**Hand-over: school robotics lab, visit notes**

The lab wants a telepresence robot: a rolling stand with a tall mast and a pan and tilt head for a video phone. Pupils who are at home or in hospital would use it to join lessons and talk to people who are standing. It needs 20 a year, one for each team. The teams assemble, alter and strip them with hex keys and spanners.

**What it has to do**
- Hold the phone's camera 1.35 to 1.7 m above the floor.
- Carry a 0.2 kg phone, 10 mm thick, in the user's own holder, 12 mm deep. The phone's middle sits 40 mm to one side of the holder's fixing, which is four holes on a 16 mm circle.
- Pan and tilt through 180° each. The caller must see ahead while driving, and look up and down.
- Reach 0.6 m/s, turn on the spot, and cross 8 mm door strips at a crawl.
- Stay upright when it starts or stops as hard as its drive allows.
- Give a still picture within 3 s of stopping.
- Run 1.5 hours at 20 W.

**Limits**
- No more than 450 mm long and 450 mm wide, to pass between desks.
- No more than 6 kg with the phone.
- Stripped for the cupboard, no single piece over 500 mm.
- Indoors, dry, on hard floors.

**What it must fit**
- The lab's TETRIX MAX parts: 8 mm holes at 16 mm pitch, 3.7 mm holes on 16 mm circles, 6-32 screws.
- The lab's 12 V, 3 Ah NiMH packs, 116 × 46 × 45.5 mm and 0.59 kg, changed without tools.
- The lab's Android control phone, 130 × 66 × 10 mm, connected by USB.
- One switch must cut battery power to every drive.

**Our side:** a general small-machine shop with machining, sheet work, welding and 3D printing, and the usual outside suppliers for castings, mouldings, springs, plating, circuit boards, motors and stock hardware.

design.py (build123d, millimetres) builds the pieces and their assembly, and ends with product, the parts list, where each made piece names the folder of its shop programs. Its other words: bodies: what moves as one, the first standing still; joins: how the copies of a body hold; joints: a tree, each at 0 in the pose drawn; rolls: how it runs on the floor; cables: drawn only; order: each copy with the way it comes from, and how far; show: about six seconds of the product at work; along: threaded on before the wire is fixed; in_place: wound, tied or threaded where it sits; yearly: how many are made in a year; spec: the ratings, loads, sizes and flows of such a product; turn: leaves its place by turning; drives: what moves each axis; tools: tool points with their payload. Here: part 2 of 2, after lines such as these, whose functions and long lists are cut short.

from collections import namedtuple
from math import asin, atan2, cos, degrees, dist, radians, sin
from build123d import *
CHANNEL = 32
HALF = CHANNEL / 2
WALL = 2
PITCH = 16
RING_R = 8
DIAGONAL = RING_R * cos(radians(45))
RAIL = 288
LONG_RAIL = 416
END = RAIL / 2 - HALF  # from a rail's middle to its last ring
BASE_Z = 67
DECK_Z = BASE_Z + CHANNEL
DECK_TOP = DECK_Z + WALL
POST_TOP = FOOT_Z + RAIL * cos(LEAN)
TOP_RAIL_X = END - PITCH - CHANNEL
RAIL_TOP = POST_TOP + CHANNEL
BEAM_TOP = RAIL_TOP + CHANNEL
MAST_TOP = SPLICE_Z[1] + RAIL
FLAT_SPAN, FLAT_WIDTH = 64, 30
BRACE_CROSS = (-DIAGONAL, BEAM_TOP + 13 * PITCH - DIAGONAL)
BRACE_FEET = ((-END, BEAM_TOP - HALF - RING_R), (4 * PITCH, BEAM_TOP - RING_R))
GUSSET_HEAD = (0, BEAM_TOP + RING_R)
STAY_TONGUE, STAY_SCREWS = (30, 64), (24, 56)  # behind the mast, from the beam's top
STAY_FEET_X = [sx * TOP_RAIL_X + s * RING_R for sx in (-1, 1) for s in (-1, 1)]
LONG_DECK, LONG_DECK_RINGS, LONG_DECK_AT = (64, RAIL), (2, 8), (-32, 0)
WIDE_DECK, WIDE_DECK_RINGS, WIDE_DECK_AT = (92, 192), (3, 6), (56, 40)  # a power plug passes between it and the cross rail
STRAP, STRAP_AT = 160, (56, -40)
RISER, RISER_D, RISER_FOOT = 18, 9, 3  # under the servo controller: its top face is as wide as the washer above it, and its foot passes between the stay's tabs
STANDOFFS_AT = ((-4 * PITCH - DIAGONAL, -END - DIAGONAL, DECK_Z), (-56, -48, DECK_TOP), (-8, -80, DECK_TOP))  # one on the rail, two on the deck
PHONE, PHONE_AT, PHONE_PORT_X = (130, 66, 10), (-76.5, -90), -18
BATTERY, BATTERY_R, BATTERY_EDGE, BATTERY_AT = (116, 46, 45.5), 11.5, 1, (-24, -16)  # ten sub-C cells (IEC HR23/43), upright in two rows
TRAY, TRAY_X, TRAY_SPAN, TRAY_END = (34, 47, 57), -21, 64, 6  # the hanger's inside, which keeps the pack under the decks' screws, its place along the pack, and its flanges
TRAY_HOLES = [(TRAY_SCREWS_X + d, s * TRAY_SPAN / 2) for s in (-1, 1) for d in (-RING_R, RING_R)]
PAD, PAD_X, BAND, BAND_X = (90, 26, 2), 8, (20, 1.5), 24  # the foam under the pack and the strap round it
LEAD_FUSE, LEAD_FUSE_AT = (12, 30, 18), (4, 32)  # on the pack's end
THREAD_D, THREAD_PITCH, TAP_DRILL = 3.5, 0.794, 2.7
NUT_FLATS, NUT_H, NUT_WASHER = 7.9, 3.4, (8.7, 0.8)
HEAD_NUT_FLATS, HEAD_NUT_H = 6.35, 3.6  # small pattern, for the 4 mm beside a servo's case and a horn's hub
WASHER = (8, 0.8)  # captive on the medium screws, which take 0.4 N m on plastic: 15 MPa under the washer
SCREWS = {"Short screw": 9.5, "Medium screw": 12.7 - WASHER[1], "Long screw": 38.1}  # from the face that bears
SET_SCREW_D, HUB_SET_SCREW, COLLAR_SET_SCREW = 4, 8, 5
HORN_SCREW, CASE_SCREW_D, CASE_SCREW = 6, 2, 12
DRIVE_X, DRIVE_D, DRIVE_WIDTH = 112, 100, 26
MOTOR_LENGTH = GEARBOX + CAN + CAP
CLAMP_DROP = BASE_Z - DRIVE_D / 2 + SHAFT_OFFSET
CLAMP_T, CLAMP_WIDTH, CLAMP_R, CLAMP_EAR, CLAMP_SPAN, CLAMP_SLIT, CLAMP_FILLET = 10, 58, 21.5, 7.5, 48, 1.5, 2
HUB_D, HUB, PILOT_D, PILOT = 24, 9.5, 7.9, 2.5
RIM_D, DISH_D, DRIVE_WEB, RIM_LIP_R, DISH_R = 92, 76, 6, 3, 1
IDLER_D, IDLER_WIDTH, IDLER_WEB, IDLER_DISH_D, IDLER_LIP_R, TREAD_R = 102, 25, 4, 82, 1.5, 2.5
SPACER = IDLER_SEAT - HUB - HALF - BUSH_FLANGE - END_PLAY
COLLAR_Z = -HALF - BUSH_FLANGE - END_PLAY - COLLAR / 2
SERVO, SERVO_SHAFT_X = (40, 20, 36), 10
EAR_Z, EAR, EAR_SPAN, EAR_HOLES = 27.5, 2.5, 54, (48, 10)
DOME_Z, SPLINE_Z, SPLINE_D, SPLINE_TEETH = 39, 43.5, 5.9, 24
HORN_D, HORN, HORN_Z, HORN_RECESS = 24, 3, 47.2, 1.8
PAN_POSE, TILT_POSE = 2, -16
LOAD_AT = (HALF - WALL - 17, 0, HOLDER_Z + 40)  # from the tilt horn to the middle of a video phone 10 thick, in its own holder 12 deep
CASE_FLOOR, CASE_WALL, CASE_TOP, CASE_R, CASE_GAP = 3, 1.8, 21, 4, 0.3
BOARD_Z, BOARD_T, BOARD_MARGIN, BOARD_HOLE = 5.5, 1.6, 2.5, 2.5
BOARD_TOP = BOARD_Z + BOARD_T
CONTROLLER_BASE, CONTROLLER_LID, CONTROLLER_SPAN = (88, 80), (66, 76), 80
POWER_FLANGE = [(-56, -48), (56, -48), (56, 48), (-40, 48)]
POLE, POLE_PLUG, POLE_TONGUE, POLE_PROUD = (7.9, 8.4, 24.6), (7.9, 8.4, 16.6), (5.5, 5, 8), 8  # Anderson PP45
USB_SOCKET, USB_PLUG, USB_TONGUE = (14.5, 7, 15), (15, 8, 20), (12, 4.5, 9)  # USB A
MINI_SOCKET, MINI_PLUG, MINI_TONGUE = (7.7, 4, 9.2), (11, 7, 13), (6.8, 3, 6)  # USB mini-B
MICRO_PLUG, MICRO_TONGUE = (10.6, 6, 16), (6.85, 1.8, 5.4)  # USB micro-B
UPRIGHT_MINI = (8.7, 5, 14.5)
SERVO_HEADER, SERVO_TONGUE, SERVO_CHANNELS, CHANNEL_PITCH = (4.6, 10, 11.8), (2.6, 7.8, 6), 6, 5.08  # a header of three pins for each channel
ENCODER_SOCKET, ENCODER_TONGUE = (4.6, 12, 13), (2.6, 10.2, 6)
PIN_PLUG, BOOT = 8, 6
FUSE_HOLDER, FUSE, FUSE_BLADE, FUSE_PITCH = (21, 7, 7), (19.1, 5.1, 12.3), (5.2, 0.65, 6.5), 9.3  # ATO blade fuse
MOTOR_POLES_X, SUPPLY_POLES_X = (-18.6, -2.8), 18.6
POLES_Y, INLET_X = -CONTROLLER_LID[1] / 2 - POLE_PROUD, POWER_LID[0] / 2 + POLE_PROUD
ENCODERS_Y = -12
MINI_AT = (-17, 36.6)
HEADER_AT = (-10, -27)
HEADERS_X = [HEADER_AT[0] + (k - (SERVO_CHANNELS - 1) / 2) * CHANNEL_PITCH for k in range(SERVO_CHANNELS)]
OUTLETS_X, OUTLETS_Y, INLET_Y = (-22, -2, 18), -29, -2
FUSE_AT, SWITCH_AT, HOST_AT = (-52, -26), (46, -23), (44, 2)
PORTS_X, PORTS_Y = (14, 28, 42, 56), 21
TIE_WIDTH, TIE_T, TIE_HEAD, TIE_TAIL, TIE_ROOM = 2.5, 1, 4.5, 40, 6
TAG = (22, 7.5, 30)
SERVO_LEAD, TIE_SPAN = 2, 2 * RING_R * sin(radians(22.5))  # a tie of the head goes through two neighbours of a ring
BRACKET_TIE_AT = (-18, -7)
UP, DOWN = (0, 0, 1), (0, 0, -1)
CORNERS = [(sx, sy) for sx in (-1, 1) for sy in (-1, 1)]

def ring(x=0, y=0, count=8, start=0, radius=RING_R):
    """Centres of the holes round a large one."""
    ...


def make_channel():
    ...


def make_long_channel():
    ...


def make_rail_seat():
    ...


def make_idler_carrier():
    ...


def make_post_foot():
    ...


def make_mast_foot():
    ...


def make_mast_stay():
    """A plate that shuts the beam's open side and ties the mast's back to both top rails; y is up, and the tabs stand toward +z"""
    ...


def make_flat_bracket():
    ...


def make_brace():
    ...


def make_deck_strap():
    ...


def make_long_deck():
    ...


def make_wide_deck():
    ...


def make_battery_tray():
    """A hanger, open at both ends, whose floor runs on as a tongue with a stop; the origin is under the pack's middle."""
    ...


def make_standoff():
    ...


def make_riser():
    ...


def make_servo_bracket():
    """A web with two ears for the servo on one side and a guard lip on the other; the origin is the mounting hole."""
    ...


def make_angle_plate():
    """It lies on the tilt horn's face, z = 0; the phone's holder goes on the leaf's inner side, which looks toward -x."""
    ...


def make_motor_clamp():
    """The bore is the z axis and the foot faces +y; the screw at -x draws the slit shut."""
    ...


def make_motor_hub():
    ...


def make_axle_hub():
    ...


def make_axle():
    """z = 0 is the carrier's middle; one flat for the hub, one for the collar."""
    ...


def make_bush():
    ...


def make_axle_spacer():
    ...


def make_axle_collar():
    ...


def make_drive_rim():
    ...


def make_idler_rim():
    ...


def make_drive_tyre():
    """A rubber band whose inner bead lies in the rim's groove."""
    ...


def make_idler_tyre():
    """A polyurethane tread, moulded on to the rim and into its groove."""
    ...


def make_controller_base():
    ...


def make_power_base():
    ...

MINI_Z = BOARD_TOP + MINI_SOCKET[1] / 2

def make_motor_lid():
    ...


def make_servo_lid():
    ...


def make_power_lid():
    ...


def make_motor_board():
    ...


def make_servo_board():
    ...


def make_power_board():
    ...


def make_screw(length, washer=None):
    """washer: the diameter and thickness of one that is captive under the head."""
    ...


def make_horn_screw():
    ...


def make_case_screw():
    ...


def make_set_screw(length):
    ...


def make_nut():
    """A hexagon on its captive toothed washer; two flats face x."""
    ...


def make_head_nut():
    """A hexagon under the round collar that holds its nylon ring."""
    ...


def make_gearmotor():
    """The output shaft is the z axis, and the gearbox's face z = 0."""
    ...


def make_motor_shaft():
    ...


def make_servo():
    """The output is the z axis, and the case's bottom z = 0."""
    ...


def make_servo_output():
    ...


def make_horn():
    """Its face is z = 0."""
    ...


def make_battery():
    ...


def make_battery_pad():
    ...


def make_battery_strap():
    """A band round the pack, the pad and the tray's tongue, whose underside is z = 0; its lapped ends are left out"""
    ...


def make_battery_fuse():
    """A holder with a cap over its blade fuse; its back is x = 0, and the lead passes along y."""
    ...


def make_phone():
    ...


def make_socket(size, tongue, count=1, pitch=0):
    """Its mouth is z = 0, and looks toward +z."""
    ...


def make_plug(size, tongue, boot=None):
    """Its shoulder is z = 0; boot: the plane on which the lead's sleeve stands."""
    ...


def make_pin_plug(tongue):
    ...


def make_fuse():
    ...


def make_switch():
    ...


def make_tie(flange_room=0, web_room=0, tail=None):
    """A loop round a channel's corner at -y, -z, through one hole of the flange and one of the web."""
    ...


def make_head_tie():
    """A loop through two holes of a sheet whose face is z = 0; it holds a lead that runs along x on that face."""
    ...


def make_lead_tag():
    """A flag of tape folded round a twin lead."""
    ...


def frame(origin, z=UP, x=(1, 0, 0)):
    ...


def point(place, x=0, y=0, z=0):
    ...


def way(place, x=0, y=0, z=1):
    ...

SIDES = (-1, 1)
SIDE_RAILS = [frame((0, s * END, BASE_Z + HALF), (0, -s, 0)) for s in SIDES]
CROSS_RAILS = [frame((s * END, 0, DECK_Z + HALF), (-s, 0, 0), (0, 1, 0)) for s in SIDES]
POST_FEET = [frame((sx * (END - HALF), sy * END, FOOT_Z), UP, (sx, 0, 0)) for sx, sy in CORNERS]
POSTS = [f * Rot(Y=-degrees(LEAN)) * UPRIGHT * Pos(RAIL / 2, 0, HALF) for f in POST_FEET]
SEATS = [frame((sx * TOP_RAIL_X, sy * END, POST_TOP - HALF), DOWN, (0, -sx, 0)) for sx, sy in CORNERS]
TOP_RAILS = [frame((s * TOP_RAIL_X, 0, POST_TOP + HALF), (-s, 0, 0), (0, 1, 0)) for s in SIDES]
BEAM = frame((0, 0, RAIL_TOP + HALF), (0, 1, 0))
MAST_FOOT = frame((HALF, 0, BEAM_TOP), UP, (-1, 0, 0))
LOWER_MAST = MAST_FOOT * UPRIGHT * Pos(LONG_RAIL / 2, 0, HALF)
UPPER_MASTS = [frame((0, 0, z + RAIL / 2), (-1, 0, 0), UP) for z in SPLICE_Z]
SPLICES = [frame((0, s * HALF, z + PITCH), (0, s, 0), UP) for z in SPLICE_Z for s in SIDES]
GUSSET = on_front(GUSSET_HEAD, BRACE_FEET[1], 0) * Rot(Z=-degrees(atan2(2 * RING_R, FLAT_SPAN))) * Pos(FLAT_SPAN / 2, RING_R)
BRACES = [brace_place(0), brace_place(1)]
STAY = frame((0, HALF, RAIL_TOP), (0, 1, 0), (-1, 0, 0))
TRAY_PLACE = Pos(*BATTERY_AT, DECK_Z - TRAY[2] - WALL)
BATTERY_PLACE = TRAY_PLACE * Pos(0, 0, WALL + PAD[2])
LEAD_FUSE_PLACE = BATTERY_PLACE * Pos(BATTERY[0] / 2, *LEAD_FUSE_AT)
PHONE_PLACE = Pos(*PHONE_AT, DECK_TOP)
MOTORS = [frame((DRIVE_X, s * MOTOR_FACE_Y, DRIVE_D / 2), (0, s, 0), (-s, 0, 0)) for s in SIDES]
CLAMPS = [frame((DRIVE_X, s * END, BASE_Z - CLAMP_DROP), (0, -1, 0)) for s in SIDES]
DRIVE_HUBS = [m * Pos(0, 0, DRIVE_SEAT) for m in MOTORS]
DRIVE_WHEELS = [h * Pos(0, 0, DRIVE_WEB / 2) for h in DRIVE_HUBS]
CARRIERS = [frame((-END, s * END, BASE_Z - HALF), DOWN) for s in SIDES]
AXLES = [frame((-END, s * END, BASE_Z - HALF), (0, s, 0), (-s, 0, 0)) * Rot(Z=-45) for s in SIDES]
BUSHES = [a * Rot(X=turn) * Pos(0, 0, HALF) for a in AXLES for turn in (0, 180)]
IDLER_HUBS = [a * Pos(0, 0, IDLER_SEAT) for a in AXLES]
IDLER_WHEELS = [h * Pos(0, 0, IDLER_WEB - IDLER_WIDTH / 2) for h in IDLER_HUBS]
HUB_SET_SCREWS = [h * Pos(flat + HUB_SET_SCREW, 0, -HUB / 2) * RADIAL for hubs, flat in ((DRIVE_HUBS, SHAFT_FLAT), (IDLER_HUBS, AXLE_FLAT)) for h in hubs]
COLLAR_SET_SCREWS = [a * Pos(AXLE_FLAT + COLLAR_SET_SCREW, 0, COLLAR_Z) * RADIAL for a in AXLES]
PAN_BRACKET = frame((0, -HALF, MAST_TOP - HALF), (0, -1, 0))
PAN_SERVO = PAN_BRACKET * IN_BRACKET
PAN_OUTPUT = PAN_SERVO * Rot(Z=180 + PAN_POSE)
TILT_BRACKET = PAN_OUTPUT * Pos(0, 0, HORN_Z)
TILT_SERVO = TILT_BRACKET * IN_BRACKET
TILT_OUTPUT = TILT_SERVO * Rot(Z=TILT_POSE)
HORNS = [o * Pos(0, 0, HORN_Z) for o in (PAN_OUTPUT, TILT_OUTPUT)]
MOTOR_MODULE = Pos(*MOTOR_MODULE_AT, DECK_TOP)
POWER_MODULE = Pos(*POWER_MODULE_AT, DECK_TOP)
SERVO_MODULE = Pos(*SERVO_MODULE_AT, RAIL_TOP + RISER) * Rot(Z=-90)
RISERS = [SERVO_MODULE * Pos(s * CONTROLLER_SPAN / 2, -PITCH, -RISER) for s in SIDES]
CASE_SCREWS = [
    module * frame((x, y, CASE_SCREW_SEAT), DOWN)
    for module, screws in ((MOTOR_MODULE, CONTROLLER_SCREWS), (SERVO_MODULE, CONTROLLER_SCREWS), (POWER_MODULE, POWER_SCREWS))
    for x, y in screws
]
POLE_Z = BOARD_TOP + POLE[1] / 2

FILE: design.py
POLE_PAIRS = [
    *[MOTOR_MODULE * frame((x, POLES_Y, POLE_Z), (0, -1, 0)) for x in (*MOTOR_POLES_X, SUPPLY_POLES_X)],
    SERVO_MODULE * frame((SUPPLY_POLES_X, POLES_Y, POLE_Z), (0, -1, 0)),
    POWER_MODULE * frame((INLET_X, INLET_Y, POLE_Z), (1, 0, 0), (0, 1, 0)),
    *[POWER_MODULE * Pos(x, OUTLETS_Y, BOARD_TOP + POLE[2]) for x in OUTLETS_X],
]
RED, BLACK = Pos(-POLE[0] / 2, 0, 0), Pos(POLE[0] / 2, 0, 0)
PLUGGED_PAIRS = POLE_PAIRS[:-1]
MINI_PORTS = [m * frame((*MINI_AT, MINI_Z), (0, 1, 0), (-1, 0, 0)) for m in (MOTOR_MODULE, SERVO_MODULE)]
HOST_PORT = POWER_MODULE * Pos(*HOST_AT, BOARD_TOP + UPRIGHT_MINI[2])
USB_PORTS = [POWER_MODULE * Pos(x, PORTS_Y, BOARD_TOP + USB_SOCKET[2]) * Rot(Z=90) for x in PORTS_X]
USED_PORTS = [USB_PORTS[0], USB_PORTS[-1]]
PHONE_PORT = PHONE_PLACE * frame((PHONE_PORT_X, PHONE[1] / 2, PHONE[2] / 2), (0, 1, 0))
ENCODER_PORTS = [MOTOR_MODULE * Pos(x, ENCODERS_Y, BOARD_TOP + ENCODER_SOCKET[2]) for x in MOTOR_POLES_X]
HEADERS = [SERVO_MODULE * Pos(x, HEADER_AT[1], BOARD_TOP + SERVO_HEADER[2]) for x in HEADERS_X]
SERVO_PORTS = HEADERS[:2]
FUSE_PLACE = POWER_MODULE * Pos(*FUSE_AT, BOARD_TOP + FUSE_HOLDER[2])
MAST_TIES = [LOWER_MAST * Pos(10 * PITCH, 0, 0), UPPER_MASTS[0] * Pos(4 * PITCH, 0, 0)]
RAIL_TIE = CROSS_RAILS[1]
TAG_PLACE = frame((109, 93, 158), (-0.42, 0.84, 0.35), (2, 1, 0))
POST_TIES = [POSTS[1], POSTS[3] * Pos(-2 * PITCH, 0, 0) * Rot(Z=180)]
HEAD_TIES = [  # under the tilt bracket, and on the mast's web
    TILT_BRACKET * frame((*BRACKET_TIE_AT, 0), DOWN, (0, -1, 0)),
    frame((HALF, 0, MAST_TOP - HALF), (1, 0, 0), DOWN) * Rot(Z=-22.5) * Pos(RING_R * cos(radians(22.5)), 0, 0),
]


# ---------------------------------------------------------------- screws and nuts

# place: under the head; head, nut: the way out sideways where a channel hides them; a nut of None is a tapped hole
Bolt = namedtuple("Bolt", "joint place grip head nut", defaults=(2 * WALL, (), ()))
ON_PLASTIC = ("modules", "servo module", "drive 1", "drive 2", "idler 1", "idler 2")
IN_HEAD = ("pan servo", "pan horn", "tilt servo", "tilt horn")
PAIR = (-RING_R, RING_R)
FLANGED = CASE_FLOOR + WALL


def foot_bolts(joint, foot_place, upright, length, inside, hand=1):
    """Two screws down through a foot, and two through the upright's web; hand: on which diagonal of their ring."""
    down = [Bolt(f"{joint} foot", foot_place * Pos(HALF + s * DIAGONAL, hand * s * DIAGONAL, WALL), nut=inside) for s in SIDES]
    across = [Bolt(joint, upright * frame((HALF - length / 2 + s * DIAGONAL, hand * s * DIAGONAL, -HALF), DOWN)) for s in SIDES]
    return down + across


def ear_bolts(joint, servo):
    return [Bolt(joint, servo * Pos(SERVO_SHAFT_X + s * EAR_HOLES[0] / 2, -s * EAR_HOLES[1] / 2, EAR_Z + EAR), EAR + WALL, nut=way(servo, s, 0, 0)) for s in SIDES]


def front_bolt(joint, at, layers):
    return Bolt(joint, frame((at[0], -HALF - layers * WALL, at[1]), (0, -1, 0), UP), (layers + 1) * WALL, nut=(-1, 0, 0) if at[1] > BEAM_TOP else ())


BOLTS = [
    *[Bolt("corners", Pos(sx * END + d, sy * END, DECK_TOP), head=(-sx, 0, 0), nut=(0, -sy, 0)) for sx, sy in CORNERS for d in PAIR],
    *[Bolt("carriers", frame((d - END, s * END, BASE_Z - WALL), DOWN), nut=(0, -s, 0)) for s in SIDES for d in PAIR],
    *[
        Bolt("clamps", frame((DRIVE_X + sx * CLAMP_SPAN / 2, sy * END, BASE_Z - CLAMP_DROP - CLAMP_EAR), DOWN), CLAMP_DROP + CLAMP_EAR + WALL, nut=(0, -sy, 0))
        for sx, sy in CORNERS
    ],
    *[Bolt("decks", Pos(x, s * END, DECK_TOP), nut=(0, -s, 0)) for x, s in ((-56, -1), (-8, -1), (-56, 1), (-8, 1), (24, 1), (88, 1))],
    Bolt("strap", Pos(-PITCH, STRAP_AT[1], DECK_TOP)),
    Bolt("strap", Pos(END, STRAP_AT[1], DECK_TOP), head=(-1, 0, 0)),
    *[Bolt("stand-offs", frame((x, y, z - WALL), DOWN), WALL, head=(0, 1, 0) if z == DECK_Z else (), nut=None) for x, y, z in STANDOFFS_AT[::2]],
    Bolt("stand-offs", TRAY_PLACE * frame((*TRAY_HOLES[0], TRAY[2]), DOWN), nut=None),
    *[Bolt("tray", TRAY_PLACE * Pos(*at, TRAY[2] + 2 * WALL)) for at in TRAY_HOLES[1:]],
    *[Bolt("modules", MOTOR_MODULE * Pos(s * CONTROLLER_SPAN / 2, -PITCH, CASE_FLOOR), FLANGED + WALL) for s in SIDES],
    *[Bolt("modules", POWER_MODULE * Pos(*at, CASE_FLOOR), FLANGED) for at in POWER_FLANGE[:2]],
    *[Bolt("modules", POWER_MODULE * Pos(*at, CASE_FLOOR), FLANGED + WALL, nut=(0, -1, 0)) for at in POWER_FLANGE[2:]],
    *[Bolt(f"drive {k}", h * Pos(*at, DRIVE_WEB), DRIVE_WEB, nut=None) for k, h in enumerate(DRIVE_HUBS, 1) for at in ring(count=4, start=45)],
    *[Bolt(f"idler {k}", h * Pos(*at, IDLER_WEB), IDLER_WEB, nut=None) for k, h in enumerate(IDLER_HUBS, 1) for at in ring(count=2, start=45)],
    *[b for f, p in zip(POST_FEET, POSTS) for b in foot_bolts("post", f, p, RAIL, way(f, -1, 0, 0))],
    *[Bolt("seats", p * Pos(END, d, WALL - HALF) * Rot(Z=90), nut=(0, sy, 0)) for p, (sx, sy) in zip(POSTS, CORNERS) for d in PAIR],
    *[Bolt("top rails", frame((sx * TOP_RAIL_X, sy * END + d, POST_TOP - WALL), DOWN), nut=(-sx, 0, 0)) for sx, sy in CORNERS for d in PAIR],
    *[Bolt("beam", Pos(s * TOP_RAIL_X + d, 0, RAIL_TOP + WALL), head=(0, 1, 0), nut=(-s, 0, 0)) for s in SIDES for d in PAIR],
    *[Bolt("risers", r * frame((0, 0, -WALL), DOWN), WALL, head=(1, 0, 0), nut=None) for r in RISERS],
    *[Bolt("servo module", r * Pos(0, 0, RISER + CASE_FLOOR), CASE_FLOOR, nut=None) for r in RISERS],
    *foot_bolts("mast", MAST_FOOT, LOWER_MAST, LONG_RAIL, (0, 1, 0), hand=-1),
    front_bolt("gusset", GUSSET_HEAD, 1),
    front_bolt("brace feet", BRACE_FEET[0], 1),
    front_bolt("brace feet", BRACE_FEET[1], 2),
    front_bolt("braces", BRACE_CROSS, 2),
    *[Bolt("stay", Pos(x, HALF + PITCH, RAIL_TOP + WALL), nut=(-x / abs(x), 0, 0)) for x in STAY_FEET_X],
    *[Bolt("stay", STAY * Pos(0, CHANNEL + z, WALL), nut=(-1, 0, 0)) for z in STAY_SCREWS],
    *[
        Bolt(f"splice {k // 2 + 1} {half}", p * Pos(s * FLAT_SPAN / 2 + d, 0, WALL), nut=(-1, 0, 0))
        for k, p in enumerate(SPLICES) for s, half in zip(SIDES, ("below", "above")) for d in PAIR
    ],
    *[Bolt("pan bracket", PAN_BRACKET * Pos(d, 0, WALL), nut=UP) for d in PAIR],
    *ear_bolts("pan servo", PAN_SERVO),
    *[Bolt("pan horn", TILT_BRACKET * Pos(d, 0, WALL), WALL + HORN) for d in PAIR],
    *ear_bolts("tilt servo", TILT_SERVO),
    *[Bolt("tilt horn", HORNS[1] * Pos(0, d, WALL), WALL + HORN) for d in PAIR],
]


def screw_kind(bolt):
    """On plastic the screw with a washer; else the shortest that passes its nut, or goes far enough into its thread."""
    needed = bolt.grip + (NUT_H + 0.2 if bolt.nut is not None else 1.5 * THREAD_D)
    return "Medium screw" if bolt.joint in ON_PLASTIC else next(name for name, length in SCREWS.items() if length >= needed)


def screws_of(kind):
    return [b for b in BOLTS if screw_kind(b) == kind]


def screw_name(bolt):
    return f"{screw_kind(bolt)}-{[id(b) for b in screws_of(screw_kind(bolt))].index(id(bolt)) + 1}"


def nut_kind(bolt):
    return "Head nut" if bolt.joint in IN_HEAD else "Nut"


def nuts_of(kind):
    return [b for b in BOLTS if b.nut is not None and nut_kind(b) == kind]


def nut_name(bolt):
    return f"{nut_kind(bolt)}-{[id(b) for b in nuts_of(nut_kind(bolt))].index(id(bolt)) + 1}"


def nut_place(bolt):
    return bolt.place * Pos(0, 0, -bolt.grip) * Rot(X=180)


def hardware(*joints):
    bolts = [b for b in BOLTS if b.joint in joints]
    return [screw_name(b) for b in bolts] + [nut_name(b) for b in bolts if b.nut is not None]


def scaled(direction, length):
    return [round(v * length, 3) for v in direction]


def put(names, direction=UP, travel=40):
    return {"put": names if isinstance(names, list) else [names], "from": scaled(direction, 1), "travel": travel}


def fasten(*joints):
    """Steps for a joint's screws, then for its nuts; those that come the same way share a step."""
    screws, nuts = {}, {}
    for b in (b for b in BOLTS if b.joint in joints):
        length = SCREWS[screw_kind(b)]
        path = [scaled(way(b.place), length + 1), *([scaled(b.head, 28)] if b.head else [])]
        screws.setdefault(str(path), {"put": [], "path": path})["put"].append(screw_name(b))
        if b.nut is not None:
            path = [scaled(way(b.place), b.grip - length - 1), scaled(b.nut, 28) if b.nut else scaled(way(b.place), -24)]
            nuts.setdefault(str(path), {"put": [], "path": path})["put"].append(nut_name(b))
    return [*screws.values(), *nuts.values()]


def named(piece, *numbers):
    return [f"{piece}-{n}" for n in numbers]


# ---------------------------------------------------------------- leads


def tip(place, z, arriving=False, x=0, y=0):
    """Where a lead leaves a plug or a case, and the way that it runs there."""
    return point(place, x, y, z), way(place, z=-1 if arriving else 1)


def through(place, y, z, sense=1):
    """Where a lead passes a tie."""
    return point(place, 0, y, z), way(place, sense, 0, 0)


def course(stations):
    """Places with their directions; a bare place takes the direction that leads on smoothly."""
    spots = [Vector(s[0] if len(s) == 2 else s) for s in stations]
    return [
        (spots[k], Vector(s[1]) if len(s) == 2 else ((spots[k] - spots[k - 1]).normalized() + (spots[k + 1] - spots[k]).normalized()).normalized())
        for k, s in enumerate(stations)
    ]


def cable(d, finish, run, on_pan=0):
    return {"d": d, "finish": finish, "through": [["pan" if k < on_pan else "frame", scaled(p, 1), scaled(t, 1)] for k, (p, t) in enumerate(run)]}


def lead(d, finish, *stations, on_pan=0):
    return [cable(d, finish, course(stations), on_pan)]


def twin_lead(d, start, *stations, end):
    """A red and a black wire side by side, from a pair of plugs; end: the red wire's and the black wire's."""
    run = course([tip(start, POLE_PLUG[2]), *stations, (tuple((Vector(end[0][0]) + Vector(end[1][0])) / 2), end[0][1])])
    wires = []
    for side, finish, pole_place, last in ((-1, RED_WIRE, RED, end[0]), (1, "black plastic", BLACK, end[1])):
        across, wire = Vector(way(start, 1, 0, 0)), [tip(start * pole_place, POLE_PLUG[2])]
        for spot, heading in run[1:-1]:
            across = (across - heading * across.dot(heading)).normalized()
            wire.append((spot + across * side * (d + 0.1) / 2, heading))
        wires.append(cable(d, finish, [*wire, last]))
    return wires


def into_plugs(pair):
    return [tip(pair * side, POLE_PLUG[2], True) for side in (RED, BLACK)]


def into_motor(motor, x=0, y=0):
    return point(motor, x, y, -MOTOR_LENGTH), way(motor)


def out_of_servo(servo):
    return point(servo, SERVO_SHAFT_X - SERVO[0] / 2 - 2, 0, 2.7), way(servo, -1, 0, 0)


IN_POST_TIE, IN_RAIL_TIE = (-7, -HALF - TIE_ROOM / 2), (-HALF - 2.6, -12)
IN_MAST_TIE = ((-6.5, -11.2), (-10.5, -11.2))
FUSE_ENDS = [(point(LEAD_FUSE_PLACE, LEAD_FUSE[0] / 2, s * LEAD_FUSE[1] / 2, -LEAD_FUSE[2] / 4), (0, -1, 0)) for s in (1, -1)]
BATTERY_ENDS = [(point(BATTERY_PLACE, BATTERY[0] / 2, y, 16), (-1, 0, 0)) for y in (0, BATTERY_R)]
MOTOR_TAGS = (3, -3)
# Between the two ties of the head the tilt servo's lead is a free loop, which lies level above the mast's top and takes up the whole pan
LOOP_Z = MAST_TOP + 11
PAN_LOOP = [(-3, -10, LOOP_Z + 2), (-7, 9, LOOP_Z + 1), (1, 24, LOOP_Z), (16, 22, LOOP_Z - 2), (20, 8, MAST_TOP - 3)]
WHITE, GREY, BROWN, RED_WIRE = "white plastic", "#3a3a3a plastic", "#4a1c12 plastic", "#b3171b plastic"

# Supply rails
#   12 V, 12 A at most: battery, 20 A fuse in its lead, 30 A main switch, 20 A fuse, and a cut-off that opens under 10 V; then a 10 A fuse for each of three outlets.
#   The switch cuts every drive, but sits too low to serve as the stop: it must still move up to the lower mast. The motor board measures this rail, and reports it to the phone.
#   5 V, 3 A: step-down converter on the servo board, for the servos (1.2 A each at stall) and that board's logic.
#   5 V, 3 A: step-down converter on the power board, for the USB hub and its four ports, each 0.5 A behind its own resettable fuse.
#   5 V, 0.1 A: regulator on the motor board, for its logic and the encoders.
# Drives and sensors
#   Far and near gearmotor, 4.5 A at stall: the two transistor bridges of the motor board, outputs J2 and J3, by 0.75 mm2 twin leads and 30 A plugs.
#   A shunt and a comparator chop each bridge's current, driving or braking, at 0.7 A, and at 4.6 A while the microcontroller lifts that limit, which the board lets it do for forward torque only; it sees them chop.
#   Their encoders: inputs J4 and J5 of the motor board, by four-wire leads.
#   Pan and tilt servo: channels 1 and 2 of the servo board, by three-wire leads inside the mast.
#   Control phone: host socket of the hub; the hub reaches each controller by a USB lead.
CABLES = [
    *twin_lead(2.6, POLE_PAIRS[4], (122, 65, 113), (128, 50, 113), (117, 38, 112), (107, 36, 99), (100, 36, 85), (84, 35, 76), (62, 30, 70), (48, 17, 67), end=[FUSE_ENDS[0], BATTERY_ENDS[1]]),
    *lead(2.6, RED_WIRE, FUSE_ENDS[1], ((48, -37, 66), (4, 0, -3)), ((56, -27, 60), (0, 1, 0)), BATTERY_ENDS[0]),
    *twin_lead(
        2.6, POLE_PAIRS[2], (83, -104, 118), (101, -98, 131), (118, -60, 137), (135, -24, 134.5), through(RAIL_TIE, *IN_RAIL_TIE), (134, 38, 138),
        tip(TAG_PLACE, -TAG[2] / 2), tip(TAG_PLACE, TAG[2] / 2), (80, 128, 172), (54, 118, 179), (36, 76, 184), (20, 51, 194), (7, 43, 178),
        end=into_plugs(POLE_PAIRS[6]),
    ),
    *twin_lead(
        2.4, POLE_PAIRS[3], (-145, 47, 476), (-153, 58, 452), (-136, 80, 415), (-102, 98, 384), (-88, 108, 350), (-92, 117, 312),
        through(POST_TIES[0], *IN_POST_TIE, -1), (-101, 118, 236), (-94, 102, 206), (-66, 70, 188), (-36, 49, 186), (-17, 43, 172),
        end=into_plugs(POLE_PAIRS[5]),
    ),
    *twin_lead(
        2, POLE_PAIRS[0], (28, -101, 114), (10, -95, 118), (2, -74, 122), (12, -52, 130), (30, -20, 136), (64, -10, 134), (98, -10, 122),
        (108, -10, 102), (108, -6, 82), (110, 14, 58), end=[into_motor(MOTORS[1], x) for x in MOTOR_TAGS],
    ),
    *twin_lead(
        2, POLE_PAIRS[1], (61, -105, 112), (82, -132, 109), (93, -146.5, 102), (95, -148.5, 88), (82, -148.5, 65), (58, -149, 49), (32, -149, 60),
        (19, -149, 88), (15, -143, 118), (8, -112, 138), (18, -62, 144), (38, -44, 152), (70, -52, 136), (92, -70, 114), (100, -70, 88),
        (106, -48, 74), (111, -28, 68), (112, -28, 53), end=[into_motor(MOTORS[0], x) for x in MOTOR_TAGS],
    ),
    *lead(2.4, GREY, tip(ENCODER_PORTS[0], PIN_PLUG), (46, -28, 143), (76, -8, 140), (102, 2, 122), (108, 5, 100), (114, 6, 62), (113, 24, 38), into_motor(MOTORS[1], y=-15)),
    *lead(2.4, GREY, tip(ENCODER_PORTS[1], PIN_PLUG), (65, -33, 142), (96, -26, 127), (108, -22, 102), (114, -12, 62), (113, -24, 38), into_motor(MOTORS[0], y=-15)),
    *lead(
        3.2, WHITE, tip(PHONE_PORT, MICRO_PLUG[2] + BOOT), (-99, 25, 114), (-95, 76, 138), (-52, 92, 163), (10, 110, 188), (58, 112, 168), (92, 94, 156),
        (92, 64, 156), (72, 52, 172), (54, 66, 170), tip(HOST_PORT, MINI_PLUG[2] + BOOT, True),
    ),
    *lead(
        3.2, WHITE, tip(USED_PORTS[0], USB_PLUG[2] + BOOT), (20, 83, 168), (18, 62, 164), (28, 40, 150), (38, 24, 138),
        (point(MINI_PORTS[0], 0, MINI_PLUG[1] / 2 + BOOT, MINI_PLUG[2] - 4), DOWN),
    ),
    *lead(
        3.2, WHITE, tip(USED_PORTS[1], USB_PLUG[2] + BOOT), (69, 95, 185), (92, 110, 214), through(POST_TIES[1], *IN_POST_TIE, -1), (97, 110, 276),
        (86, 70, 331), (76, 34, 384), (57, 28, 412), (48, 36, 447), (24, 70, 475), tip(MINI_PORTS[1], MINI_PLUG[2] + BOOT, True),
    ),
    *lead(
        SERVO_LEAD, BROWN, out_of_servo(PAN_SERVO), (-39, -32, 1440), (-33, -30, 1400), (-22, -21, 1307), (-19, -8, 1284), (-8, -2, 1267), (6, -3, 1252), (11.2, -5, 1225),
        through(MAST_TIES[1], *IN_MAST_TIE[0], -1), through(MAST_TIES[0], *IN_MAST_TIE[0], -1), (9, -2, 700), (0, 3, 590), (-16, 7, 546),
        (-36, 32, 527), (-70, 72, 516), (-88, 86, 510), tip(SERVO_PORTS[0], PIN_PLUG, True),
    ),
    *lead(
        SERVO_LEAD, BROWN, out_of_servo(TILT_SERVO), ((21, -19, 1497), DOWN), ((18, -28, 1488), (-2, -3, 0)), ((8, -33, 1488), (-1, 0, 0)), through(HEAD_TIES[0], 0, SERVO_LEAD / 2), *PAN_LOOP,
        through(HEAD_TIES[1], 0, SERVO_LEAD / 2), (18, -12, 1434), (15, -19, 1414), (4, -22, 1376), (-14, -22, 1312), (-20, -13, 1281), (-13, -6, 1262), (3, -5, 1250), (10.5, -6.5, 1225), (10.4, -6.8, 1150),
        through(MAST_TIES[1], *IN_MAST_TIE[1], -1), through(MAST_TIES[0], *IN_MAST_TIE[1], -1), (10, -6, 700), (4, -2, 570), (-6, 2, 512), (-24, 8, 492),
        (-42, 24, 497), (-62, 54, 506), (-84, 77, 511), tip(SERVO_PORTS[1], PIN_PLUG, True), on_pan=6,
    ),
]


if __name__ == "__main__":
    rail, post_foot, seat, flat, brace = make_channel(), make_post_foot(), make_rail_seat(), make_flat_bracket(), make_brace()
    standoff, bracket, carrier, clamp, bush = make_standoff(), make_servo_bracket(), make_idler_carrier(), make_motor_clamp(), make_bush()
    motor, shaft, motor_hub, drive_rim, drive_tyre = make_gearmotor(), make_motor_shaft(), make_motor_hub(), make_drive_rim(), make_drive_tyre()
    axle, spacer, collar, axle_hub, riser = make_axle(), make_axle_spacer(), make_axle_collar(), make_axle_hub(), make_riser()
    idler_rim, idler_tyre, controller_base = make_idler_rim(), make_idler_tyre(), make_controller_base()
    servo, output, horn, horn_screw = make_servo(), make_servo_output(), make_horn(), make_horn_screw()
    screw = {kind: make_screw(length, WASHER if kind == "Medium screw" else None) for kind, length in SCREWS.items()}
    nut, head_nut, case_screw = make_nut(), make_head_nut(), make_case_screw()
    hub_set_screw, collar_set_screw = make_set_screw(HUB_SET_SCREW), make_set_screw(COLLAR_SET_SCREW)
    pole, pole_plug = make_socket(POLE, POLE_TONGUE), make_plug(POLE_PLUG, POLE_TONGUE)
    usb_socket, usb_plug = make_socket(USB_SOCKET, USB_TONGUE), make_plug(USB_PLUG, USB_TONGUE, Plane.XY.offset(USB_PLUG[2]))
    mini_socket, mini_plug = make_socket(MINI_SOCKET, MINI_TONGUE), make_plug(MINI_PLUG, MINI_TONGUE, Plane.XY.offset(MINI_PLUG[2]))
    angled_plug = make_plug(MINI_PLUG, MINI_TONGUE, Plane((0, MINI_PLUG[1] / 2, MINI_PLUG[2] - 4), z_dir=(0, 1, 0)))
    encoder_socket, encoder_plug, servo_plug = make_socket(ENCODER_SOCKET, ENCODER_TONGUE), make_pin_plug(ENCODER_TONGUE), make_pin_plug(SERVO_TONGUE)
    servo_header = make_socket(SERVO_HEADER, SERVO_TONGUE)
    mast_tie, post_tie, head_tie = make_tie(tail=(-0.37, -0.1, 0.92)), make_tie(web_room=TIE_ROOM), make_head_tie()

    assembly = Compound(children=[
        *[p * rail for p in SIDE_RAILS + CROSS_RAILS + POSTS + TOP_RAILS + [BEAM] + UPPER_MASTS],  # Channel
        LOWER_MAST * make_long_channel(),  # Long channel-1
        *[p * post_foot for p in POST_FEET],  # Post foot
        MAST_FOOT * make_mast_foot(),  # Mast foot-1
        STAY * make_mast_stay(),  # Mast stay-1
        *[p * seat for p in SEATS],  # Rail seat
        *[p * flat for p in SPLICES + [GUSSET]],  # Flat bracket
        *[p * brace for p in BRACES],  # Brace
        Pos(*LONG_DECK_AT, DECK_Z) * make_long_deck(),  # Long deck-1
        Pos(*WIDE_DECK_AT, DECK_Z) * make_wide_deck(),  # Wide deck-1
        Pos(*STRAP_AT, DECK_Z - WALL) * make_deck_strap(),  # Deck strap-1
        *[Pos(at) * standoff for at in STANDOFFS_AT],  # Standoff
        *[p * riser for p in RISERS],  # Riser
        TRAY_PLACE * make_battery_tray(),  # Battery tray-1
        TRAY_PLACE * Pos(PAD_X, 0, WALL) * make_battery_pad(),  # Battery pad-1
        BATTERY_PLACE * make_battery(),  # Battery-1
        LEAD_FUSE_PLACE * make_battery_fuse(),  # Battery fuse-1
        TRAY_PLACE * Pos(BAND_X, 0, 0) * make_battery_strap(),  # Battery strap-1
        PHONE_PLACE * make_phone(),  # Control phone-1
        *[p * clamp for p in CLAMPS],  # Motor clamp
        *[p * motor for p in MOTORS],  # Gearmotor
        *[p * shaft for p in MOTORS],  # Gearmotor shaft
        *[p * motor_hub for p in DRIVE_HUBS],  # Motor hub
        *[p * drive_rim for p in DRIVE_WHEELS],  # Drive rim
        *[p * drive_tyre for p in DRIVE_WHEELS],  # Drive tyre
        *[p * carrier for p in CARRIERS],  # Idler carrier
        *[p * bush for p in BUSHES],  # Bush
        *[p * axle for p in AXLES],  # Axle
        *[p * Pos(0, 0, -HUB - SPACER) * spacer for p in IDLER_HUBS],  # Axle spacer
        *[p * Pos(0, 0, COLLAR_Z) * collar for p in AXLES],  # Axle collar
        *[p * axle_hub for p in IDLER_HUBS],  # Axle hub
        *[p * idler_rim for p in IDLER_WHEELS],  # Idler rim
        *[p * idler_tyre for p in IDLER_WHEELS],  # Idler tyre
        *[p * hub_set_screw for p in HUB_SET_SCREWS],  # Hub set screw
        *[p * collar_set_screw for p in COLLAR_SET_SCREWS],  # Collar set screw
        *[p * bracket for p in (PAN_BRACKET, TILT_BRACKET)],  # Servo bracket
        *[p * servo for p in (PAN_SERVO, TILT_SERVO)],  # Servo
        *[p * output for p in (PAN_OUTPUT, TILT_OUTPUT)],  # Servo output
        *[p * horn for p in HORNS],  # Servo horn
        *[p * Pos(0, 0, -HORN_RECESS) * horn_screw for p in HORNS],  # Horn screw
        HORNS[1] * make_angle_plate(),  # Angle plate-1
        MOTOR_MODULE * controller_base,  # Motor controller base-1

        MOTOR_MODULE * Pos(0, 0, BOARD_Z) * make_motor_board(),  # Motor board-1
        MOTOR_MODULE * make_motor_lid(),  # Motor controller lid-1
        SERVO_MODULE * controller_base,  # Servo controller base-1
        SERVO_MODULE * Pos(0, 0, BOARD_Z) * make_servo_board(),  # Servo board-1
        SERVO_MODULE * make_servo_lid(),  # Servo controller lid-1
        POWER_MODULE * make_power_base(),  # Power module base-1
        POWER_MODULE * Pos(0, 0, BOARD_Z) * make_power_board(),  # Power board-1
        POWER_MODULE * make_power_lid(),  # Power module lid-1
        *[p * case_screw for p in CASE_SCREWS],  # Case screw
        *[p * RED * pole for p in POLE_PAIRS],  # Red power socket
        *[p * BLACK * pole for p in POLE_PAIRS],  # Black power socket
        *[p * RED * pole_plug for p in PLUGGED_PAIRS],  # Red power plug
        *[p * BLACK * pole_plug for p in PLUGGED_PAIRS],  # Black power plug
        *[p * usb_socket for p in USB_PORTS],  # USB socket
        *[p * usb_plug for p in USED_PORTS],  # USB plug
        *[p * mini_socket for p in MINI_PORTS],  # Mini USB socket
        HOST_PORT * make_socket(UPRIGHT_MINI, MINI_TONGUE),  # Host socket-1
        MINI_PORTS[0] * angled_plug,  # Angled USB plug-1
        *[p * mini_plug for p in (MINI_PORTS[1], HOST_PORT)],  # Mini USB plug
        PHONE_PORT * make_plug(MICRO_PLUG, MICRO_TONGUE, Plane.XY.offset(MICRO_PLUG[2])),  # Phone plug-1
        *[p * encoder_socket for p in ENCODER_PORTS],  # Encoder socket
        *[p * encoder_plug for p in ENCODER_PORTS],  # Encoder plug
        *[p * servo_header for p in HEADERS],  # Servo header
        *[p * servo_plug for p in SERVO_PORTS],  # Servo plug
        FUSE_PLACE * make_socket(FUSE_HOLDER, FUSE_BLADE, 2, FUSE_PITCH),  # Fuse holder-1
        FUSE_PLACE * make_fuse(),  # Fuse-1
        POWER_MODULE * Pos(*SWITCH_AT, BOARD_TOP) * make_switch(),  # Main switch-1
        *[p * mast_tie for p in MAST_TIES],  # Mast tie
        RAIL_TIE * make_tie(flange_room=TIE_ROOM, tail=(-0.25, 0.05, -0.97)),  # Rail tie-1
        *[p * post_tie for p in POST_TIES],  # Post tie
        *[p * head_tie for p in HEAD_TIES],  # Head tie
        TAG_PLACE * make_lead_tag(),  # Lead tag-1
        *[b.place * screw["Short screw"] for b in screws_of("Short screw")],  # Short screw
        *[b.place * screw["Medium screw"] for b in screws_of("Medium screw")],  # Medium screw
        *[b.place * screw["Long screw"] for b in screws_of("Long screw")],  # Long screw
        *[nut_place(b) * nut for b in nuts_of("Nut")],  # Nut
        *[nut_place(b) * head_nut for b in nuts_of("Head nut")],  # Head nut
    ])


# ---------------------------------------------------------------- product


def made(folder, material, finish):
    return {"folder": folder, "material": material, "finish": finish}


def bought(name, finish, grams, material="plastic", **more):
    return {"bought": name, "finish": finish, "material": material, "grams": grams, **more}


def thread(male, d, pitch, start, end):
    return [{"male": male, "d": d, "pitch": pitch, "from": [0, 0, start], "to": [0, 0, end]}]


def cap_screw(kind, inches, grams, more=""):
    threads = thread(True, THREAD_D, THREAD_PITCH, 0, -SCREWS[kind])
    return bought(f"socket cap screw 6-32 x {inches} in{more}", "stainless steel", grams, "stainless steel 304", threads=threads)


def hexagon_nut(kind, grams, height):
    return bought(f"hexagon nut 6-32{kind}", "zinc steel", grams, "steel", threads=thread(False, THREAD_D, THREAD_PITCH, 0, height))


def hinge(name, on, place, **more):
    return {"name": name, "type": "hinge", "on": on, "moves": name, "at": list(point(place)), "axis": scaled(way(place), 1), **more}


def wheel_hinge(name, place):
    return {**hinge(name, "frame", place), "axis": [0, 1, 0]}


def module_steps(name, case, parts, screws):
    """The sockets are soldered to the bare board, which then goes into its case."""
    pcb = f"{name.split()[0].title()} board"
    return {"group": name, "steps": [
        put(f"{case} base-1"),
        {"group": pcb.lower(), "steps": [put(f"{pcb}-1"), *[put(names) for names in parts]]},
        put(f"@{pcb.lower()}"),
        put(f"{case} lid-1"),
        put(named("Case screw", *screws), DOWN, 15),
    ]}


def drive_steps(k):
    out = way(MOTORS[k - 1])
    return [
        put(f"Motor hub-{k}", out, 25),
        put(f"Hub set screw-{k}", way(HUB_SET_SCREWS[k - 1]), 15),
        put([f"Drive rim-{k}", f"Drive tyre-{k}"], out),
        *fasten(f"drive {k}"),
    ]


def idler_steps(k):
    out, inward = way(AXLES[k - 1]), way(AXLES[k - 1], z=-1)
    return [
        put(f"Bush-{2 * k - 1}", out, 15),
        put(f"Axle-{k}", out, 80),
        put(f"Bush-{2 * k}", inward, 35),
        put(f"Axle collar-{k}", inward, 35),
        put(f"Collar set screw-{k}", way(COLLAR_SET_SCREWS[k - 1]), 15),
        put(f"Axle spacer-{k}", out, 45),
        put(f"Axle hub-{k}", out, 25),
        put(f"Hub set screw-{k + 2}", way(HUB_SET_SCREWS[k + 1]), 15),
        put([f"Idler rim-{k}", f"Idler tyre-{k}"], out),
        *fasten(f"idler {k}"),
    ]


def splice_steps(k):
    """The plates are bolted to the upper length on the bench, and go over the lower one as a fork."""
    return [
        {"group": f"mast length {k}", "steps": [
            put(f"Channel-{11 + k}"),
            put(f"Flat bracket-{2 * k - 1}", FRONT),
            put(f"Flat bracket-{2 * k}", BACK),
            *fasten(f"splice {k} above"),
        ]},
        put(f"@mast length {k}"),
        *fasten(f"splice {k} below"),
    ]


SHEET, BAR, ACETAL, STAINLESS = "aluminium 5052-H32", "aluminium 6061-T6", "acetal (POM)", "stainless steel 303"
GEARMOTOR = "DC gear motor 37 mm, 12 V, 52:1, 150 rpm, 2.2 N m at stall, with encoder, suppressed"
HOBBY_SERVO = "standard hobby servo 5 V 0.54 N m, gearbox 280:1, with potentiometer"
DRIVE_WHEEL = "robot wheel 4 in, dished nylon centre with rubber tyre, holes on a 16 mm circle"
IDLER_WHEEL = "robot wheel 4 in, polycarbonate centre with moulded TPU tread 95 Shore A, holes on a 16 mm circle"
WHEELS = ("near drive", "far drive", "near idler", "far idler")
FRONT, BACK, LEFT, RIGHT = (0, -1, 0), (0, 1, 0), (-1, 0, 0), (1, 0, 0)
SERVO_HEADERS = named("Servo header", *range(1, SERVO_CHANNELS + 1))
POLE_BOARDS = 3 * ["Motor board-1"] + ["Servo board-1"] + 4 * ["Power board-1"]

product = {
    "name": "Telepresence robot with tall mast",
    "yearly": 20,
    "pieces": {
        "Channel": made("channel", SHEET, "aluminium"),
        "Long channel": made("long_channel", SHEET, "aluminium"),
        "Post foot": made("post_foot", SHEET, "aluminium"),
        "Mast foot": made("mast_foot", SHEET, "aluminium"),
        "Mast stay": made("mast_stay", SHEET, "aluminium"),
        "Rail seat": made("rail_seat", SHEET, "aluminium"),
        "Flat bracket": made("flat_bracket", SHEET, "aluminium"),
        "Brace": made("brace", SHEET, "aluminium"),
        "Long deck": made("long_deck", SHEET, "aluminium"),
        "Wide deck": made("wide_deck", SHEET, "aluminium"),
        "Deck strap": made("deck_strap", SHEET, "aluminium"),
        "Battery tray": made("battery_tray", SHEET, "aluminium"),
        "Idler carrier": made("idler_carrier", SHEET, "aluminium"),
        "Servo bracket": made("servo_bracket", SHEET, "aluminium"),
        "Angle plate": made("angle_plate", SHEET, "aluminium"),
        "Standoff": made("standoff", BAR, "aluminium"),
        "Riser": made("riser", BAR, "aluminium"),
        "Motor clamp": made("motor_clamp", BAR, "aluminium"),
        "Motor hub": made("motor_hub", BAR, "aluminium"),
        "Axle hub": made("axle_hub", BAR, "aluminium"),
        "Axle": made("axle", STAINLESS, "stainless steel"),
        "Axle collar": made("axle_collar", STAINLESS, "stainless steel"),
        "Axle spacer": made("axle_spacer", ACETAL, "white plastic"),
        "Bush": made("bush", "phosphor bronze", "bronze"),
        "Motor controller base": made("controller_base", "PA12", "#dcdad0 plastic"),
        "Servo controller base": made("controller_base", "PA12", "black plastic"),
        "Power module base": made("power_base", "PA12", "black plastic"),
        "Motor controller lid": made("motor_lid", "PA12", "#a4a4a2 plastic"),
        "Servo controller lid": made("servo_lid", "PA12", "#dedee0 plastic"),
        "Power module lid": made("power_lid", "PA12", "#c4c4c2 plastic"),
        "Motor board": made("motor_board", "FR4", "green"),
        "Servo board": made("servo_board", "FR4", "green"),
        "Power board": made("power_board", "FR4", "green"),
        "Drive rim": bought(DRIVE_WHEEL, "#e6e5dc plastic", 86, "PA6"),
        "Drive tyre": bought(DRIVE_WHEEL, "black rubber", 32, "rubber NR"),
        "Idler rim": bought(IDLER_WHEEL, "black plastic", 63, "PC"),
        "Idler tyre": bought(IDLER_WHEEL, "#b9bcba plastic", 46, "TPU"),
        "Gearmotor": bought(GEARMOTOR, "zinc steel", 330, "steel"),
        "Gearmotor shaft": bought(GEARMOTOR, "steel", 8, "steel"),
        "Servo": bought(HOBBY_SERVO, "black plastic", 43),
        "Servo output": bought(HOBBY_SERVO, "brass", 2, "brass", threads=thread(False, 3, 0.5, SPLINE_Z, SPLINE_Z - 7)),
        "Servo horn": bought("round servo horn 24 mm, 24-tooth spline", "aluminium", 4, "aluminium"),
        "Battery": bought("NiMH battery pack 12 V 3 Ah, with fused lead", "black plastic", 590),
        "Battery fuse": bought("in-line holder with ATO blade fuse 20 A 32 V", "black plastic", 9),
        "Battery pad": bought("self-adhesive foam tape 2 mm", "black rubber", 0.5, "foam"),
        "Battery strap": bought("hook and loop strap 20 x 250", "black plastic", 3, "fabric"),
        "Control phone": bought("Android phone with its own battery, radio and USB host", "black plastic", 140),
        "Main switch": bought("rocker switch 30 A 14 V DC, board mounted", "black plastic", 11),
        "Fuse holder": bought("ATO fuse holder 30 A, board mounted", "black plastic", 2),
        "Fuse": bought("ATO blade fuse 20 A 32 V", "#c9b23a plastic", 1.5),
        "Red power socket": bought("power pole socket 45 A red, board mounted", "#b3171b plastic", 3),
        "Black power socket": bought("power pole socket 45 A black, board mounted", "black plastic", 3),
        "Red power plug": bought("power pole plug 30 A red", "#b3171b plastic", 2),
        "Black power plug": bought("power pole plug 30 A black", "black plastic", 2),
        "USB socket": bought("USB A socket, upright", "black plastic", 2),
        "Mini USB socket": bought("USB mini-B socket", "steel", 0.6),
        "Host socket": bought("USB mini-B socket, upright", "steel", 1),
        "USB plug": bought("USB A plug, moulded on its lead", "white plastic", 5),
        "Mini USB plug": bought("USB mini-B plug, moulded on its lead", "white plastic", 2),
        "Angled USB plug": bought("USB mini-B plug, angled, moulded on its lead", "white plastic", 2),
        "Phone plug": bought("USB micro-B host plug, moulded on its lead", "white plastic", 2),
        "Encoder socket": bought("shrouded header 4 pins 2.54 mm", "black plastic", 0.6),
        "Encoder plug": bought("keyed plug 4 pins 2.54 mm", "black plastic", 0.5),
        "Servo header": bought("shrouded header 3 pins 2.54 mm", "black plastic", 0.5),
        "Servo plug": bought("keyed plug 3 pins 2.54 mm", "black plastic", 0.4),
        "Mast tie": bought("releasable cable tie 2.5 x 100", "white plastic", 0.3, "PA6"),
        "Rail tie": bought("releasable cable tie 2.5 x 100", "white plastic", 0.3, "PA6"),
        "Post tie": bought("releasable cable tie 2.5 x 100, tail cut off", "white plastic", 0.2, "PA6"),
        "Head tie": bought("releasable cable tie 2.5 x 100, tail cut off", "white plastic", 0.1, "PA6"),
        "Lead tag": bought("tag of masking tape", "#cdbf94 plastic", 0.3, "card"),
        "Short screw": cap_screw("Short screw", "3/8", 1.1),
        "Medium screw": cap_screw("Medium screw", "1/2", 1.6, ", with captive washer and nylon locking patch"),
        "Long screw": cap_screw("Long screw", "1 1/2", 2.8),
        "Nut": hexagon_nut(" with captive toothed lock washer", 1, NUT_H),
        "Head nut": hexagon_nut(", small pattern 1/4 in, with nylon insert", 0.6, HEAD_NUT_H),
        "Hub set screw": {"bought": f"ISO4026 M{SET_SCREW_D}x{HUB_SET_SCREW}"},
        "Collar set screw": {"bought": f"ISO4026 M{SET_SCREW_D}x{COLLAR_SET_SCREW}"},
        "Horn screw": {"bought": f"ISO7380 M3x{HORN_SCREW}", "finish": "blackened steel"},
        "Case screw": {"bought": f"ISO4762 M{CASE_SCREW_D}x{CASE_SCREW}"},
    },
    "bodies": {
        "frame": ["Channel-1"],
        **{
            WHEELS[k - 1]: [f"{piece}-{k}" for piece in ("Gearmotor shaft", "Motor hub", "Hub set screw", "Drive rim", "Drive tyre")] + hardware(f"drive {k}")
            for k in (1, 2)
        },
        **{
            WHEELS[k + 1]: [f"{piece}-{k}" for piece in ("Axle", "Axle spacer", "Axle collar", "Collar set screw", "Axle hub", "Idler rim", "Idler tyre")]
            + [f"Hub set screw-{k + 2}", *hardware(f"idler {k}")]
            for k in (1, 2)
        },
        "pan": ["Servo output-1", "Servo horn-1", "Horn screw-1", "Servo bracket-2", "Servo-2", "Head tie-1", *hardware("pan horn", "tilt servo")],
        "tilt": ["Servo output-2", "Servo horn-2", "Horn screw-2", "Angle plate-1", *hardware("tilt horn")],
    },
    "joins": [
        *[[f"Gearmotor-{k}", f"Motor clamp-{k}", "clamp"] for k in (1, 2)],
        ["Battery pad-1", "Battery tray-1", "glue"],
        ["Battery fuse-1", "Battery-1", "glue"],
        ["Battery strap-1", "Battery-1", "tie"],
        # The phone lies across both, fenced in by the rail's web and three stand-offs.
        ["Control phone-1", "Channel-3", "rests"],
        ["Control phone-1", "Long deck-1", "rests"],
        *[[f"{colour} power socket-{k}", on, "solder"] for colour in ("Red", "Black") for k, on in enumerate(POLE_BOARDS, 1)],
        *[[name, "Power board-1", "solder"] for name in (*named("USB socket", 1, 2, 3, 4), "Host socket-1", "Fuse holder-1", "Main switch-1")],
        *[[name, "Motor board-1", "solder"] for name in (*named("Encoder socket", 1, 2), "Mini USB socket-1")],
        *[[name, "Servo board-1", "solder"] for name in (*SERVO_HEADERS, "Mini USB socket-2")],
        # The plugs and the fuse are held by their contacts' springs, and come out by hand
        *[[f"{colour} power plug-{k}", f"{colour} power socket-{k}", "press"] for colour in ("Red", "Black") for k in range(1, len(PLUGGED_PAIRS) + 1)],
        *[[f"Encoder plug-{k}", f"Encoder socket-{k}", "press"] for k in (1, 2)],
        *[[f"Servo plug-{k}", f"Servo header-{k}", "press"] for k in (1, 2)],
        ["USB plug-1", "USB socket-1", "press"],
        ["USB plug-2", "USB socket-4", "press"],
        ["Angled USB plug-1", "Mini USB socket-1", "press"],
        ["Mini USB plug-1", "Mini USB socket-2", "press"],
        ["Mini USB plug-2", "Host socket-1", "press"],
        ["Phone plug-1", "Control phone-1", "press"],
        ["Fuse-1", "Fuse holder-1", "press"],
        ["Mast tie-1", "Long channel-1", "tie"],
        ["Mast tie-2", "Channel-12", "tie"],
        ["Rail tie-1", "Channel-4", "tie"],
        ["Post tie-1", "Channel-6", "tie"],
        ["Post tie-2", "Channel-8", "tie"],
        ["Head tie-1", "Servo bracket-2", "tie"],
        ["Head tie-2", "Channel-13", "tie"],
    ],
    "joints": [
        *[wheel_hinge(name, place) for name, place in zip(WHEELS, MOTORS + AXLES)],
        hinge("pan", "frame", HORNS[0], range=[-90 - PAN_POSE, 90 - PAN_POSE]),
        hinge("tilt", "pan", HORNS[1], range=[-90 - TILT_POSE, 90 - TILT_POSE]),
    ],
    # The loaded robot begins to tip at 3.1 m/s2, or 0.39 N m a wheel; the bridges' 0.7 A give 0.34 N m at most, and the winding bears that stalled.
    # The controller ramps at 1 m/s2, and lifts the limit for forward torque only, in a turn on the spot or on a sill at a crawl.
    # It cuts both bridges when a wheel stands against the limit, or when the control phone senses a lean, as it does if the mast meets a table.
    "drives": [
        *[{"joint": WHEELS[k - 1], "by": [f"Gearmotor-{k}", f"Gearmotor shaft-{k}"], "rated": 0.55, "peak": 2.2, "speed": 900, "brake": False} for k in (1, 2)],
        *[{"joint": name, "by": [f"Servo-{k}", f"Servo output-{k}"], "rated": 0.18, "peak": 0.54, "speed": 300, "brake": False} for k, name in ((1, "pan"), (2, "tilt"))],
    ],
    "tools": [{"on": "Angle plate-1", "at": list(point(HORNS[1], *LOAD_AT)), "payload_kg": 0.2}],
    "rolls": {"along": [1, 0, 0], "wheels": [list(pair) for pair in zip(WHEELS, named("Drive tyre", 1, 2) + named("Idler tyre", 1, 2))]},
    "cables": CABLES,
    "order": [
        # base
        put(named("Channel", 1, 2)),
        put(named("Channel", 3, 4)),
        *fasten("corners"),
        put(named("Idler carrier", 1, 2), DOWN),
        *fasten("carriers"),
        put(named("Motor clamp", 1, 2), DOWN),
        *[put([f"Gearmotor-{k}", f"Gearmotor shaft-{k}"], way(MOTORS[k - 1]), 110) for k in (1, 2)],
        *fasten("clamps"),
        # decks, modules and battery
        put(["Long deck-1", "Wide deck-1"]),
        *fasten("decks"),
        put("Deck strap-1", DOWN, 20),
        *fasten("strap"),
        module_steps("motor module", "Motor controller", [
            named("Red power socket", 1, 2, 3) + named("Encoder socket", 1, 2) + ["Mini USB socket-1"],
            named("Black power socket", 1, 2, 3),
        ], range(1, 5)),
        module_steps("power module", "Power module", [
            named("Red power socket", 5, 6, 7, 8) + named("USB socket", 1, 2, 3, 4) + ["Host socket-1", "Fuse holder-1", "Main switch-1"],
            named("Black power socket", 5, 6, 7, 8),
        ], range(9, len(CASE_SCREWS) + 1)),
        put("@motor module"),
        put("@power module"),
        *fasten("modules"),
        {"group": "tray", "steps": [put("Battery tray-1"), put("Battery pad-1", UP, 60)]},
        put("@tray", DOWN, 80),
        *fasten("tray"),
        put(named("Standoff", 1, 2, 3)),
        *fasten("stand-offs"),
        # the pack slides in from the idlers' end, up to the tray's stop, and comes out the same way without tools
        {"group": "battery", "steps": [put("Battery-1"), put("Battery fuse-1", RIGHT, 15)]},
        put("@battery", LEFT, 200),
        {"put": ["Battery strap-1"], "in_place": "tied"},
        # wheels: their set screws go in with threadlocker, which is left out
        *[step for k in (1, 2) for step in drive_steps(k) + idler_steps(k)],
        # posts and top frame
        put(named("Post foot", 1, 2, 3, 4)),
        *fasten("post foot"),
        *[put(f"Channel-{k}", way(p, 1, 0, 0)) for k, p in enumerate(POSTS, 5)],
        *fasten("post"),
        put(named("Rail seat", 1, 2), RIGHT),
        put(named("Rail seat", 3, 4), LEFT),
        *fasten("seats"),
        put(named("Channel", 9, 10)),
        *fasten("top rails"),
        put("Channel-11"),
        *fasten("beam"),
        # mast: gusset and braces are bolted to its lowest length on the bench; the stay sets it plumb
        put("Mast foot-1"),
        *fasten("mast foot"),
        {"group": "lower mast", "steps": [
            put("Long channel-1"),
            put("Flat bracket-5", FRONT),
            *fasten("gusset"),
            put("Brace-1", FRONT),
            put("Brace-2", FRONT),
            *fasten("braces"),
        ]},
        put("@lower mast"),
        *fasten("mast"),
        *fasten("brace feet"),
        put("Mast stay-1"),
        *fasten("stay"),
        put(named("Riser", 1, 2)),
        *fasten("risers"),
        module_steps("servo module", "Servo controller", [["Red power socket-4", *SERVO_HEADERS, "Mini USB socket-2"], ["Black power socket-4"]], range(5, 9)),
        put("@servo module"),
        *fasten("servo module"),
        *splice_steps(1),
        *splice_steps(2),
        # head: each servo is centred under power before its horn goes on
        put("Servo bracket-1", FRONT),
        *fasten("pan bracket"),
        put(["Servo-1", "Servo output-1"], FRONT),
        *fasten("pan servo"),
        {"group": "pan link", "steps": [put("Servo horn-1"), put("Servo bracket-2"), *fasten("pan horn")]},
        put("@pan link"),
        put("Horn screw-1"),
        put(["Servo-2", "Servo output-2"]),
        *fasten("tilt servo"),
        {"group": "tilt link", "steps": [
            put("Servo horn-2", way(TILT_SERVO)),
            put("Angle plate-1", way(TILT_SERVO)),
            *fasten("tilt horn"),
        ]},
        put("@tilt link", way(TILT_SERVO)),
        put("Horn screw-2", way(TILT_SERVO)),
        # the phone's end goes into the cross rail, and it swings down between the stand-offs
        {
            "put": ["Control phone-1"], "turn": {"at": list(point(PHONE_PLACE, -PHONE[0] / 2, 0, PHONE[2])), "axis": FRONT, "angle": 26},
            "path": [[36, 0, 18], [0, 0, 50], [0, -110, 0]],
        },
        # leads
        *[
            {"put": [f"{colour} power plug-{k}"], "path": [scaled(way(p), POLE_TONGUE[2] + 1), [0, 0, 12]]}
            for k, p in enumerate(PLUGGED_PAIRS, 1) for colour in ("Red", "Black")
        ],
        put(named("USB plug", 1, 2) + named("Encoder plug", 1, 2) + named("Servo plug", 1, 2) + ["Mini USB plug-2", "Fuse-1"]),
        {"put": ["Angled USB plug-1"], "path": [[0, MINI_TONGUE[2] + 2, 0], [0, 0, 40]]},
        put("Mini USB plug-1", RIGHT, 20),
        put("Phone plug-1", BACK, 20),
        {"put": ["Rail tie-1", *named("Mast tie", 1, 2), *named("Post tie", 1, 2), *named("Head tie", 1, 2)], "in_place": "tied"},
        {"put": ["Lead tag-1"], "in_place": "wound"},  # folded round its lead and stuck to itself
    ],
    "show": [
        {"move": {"roll": 400}, "seconds": 1.5},
        {"move": {"pan": 70, "tilt": 30}, "seconds": 1},
        {"move": {"pan": -70, "tilt": -50}, "seconds": 1.2},
        {"move": {"pan": 0, "tilt": 50}, "seconds": 0.8},
        {"move": {"roll": 0, "tilt": 0}, "seconds": 1.5},
    ],
    "spec": {"grams": 4800, "size": [364, 377, 1524], "volts": 12, "watts": 20, "run_hours": 1.5},
}
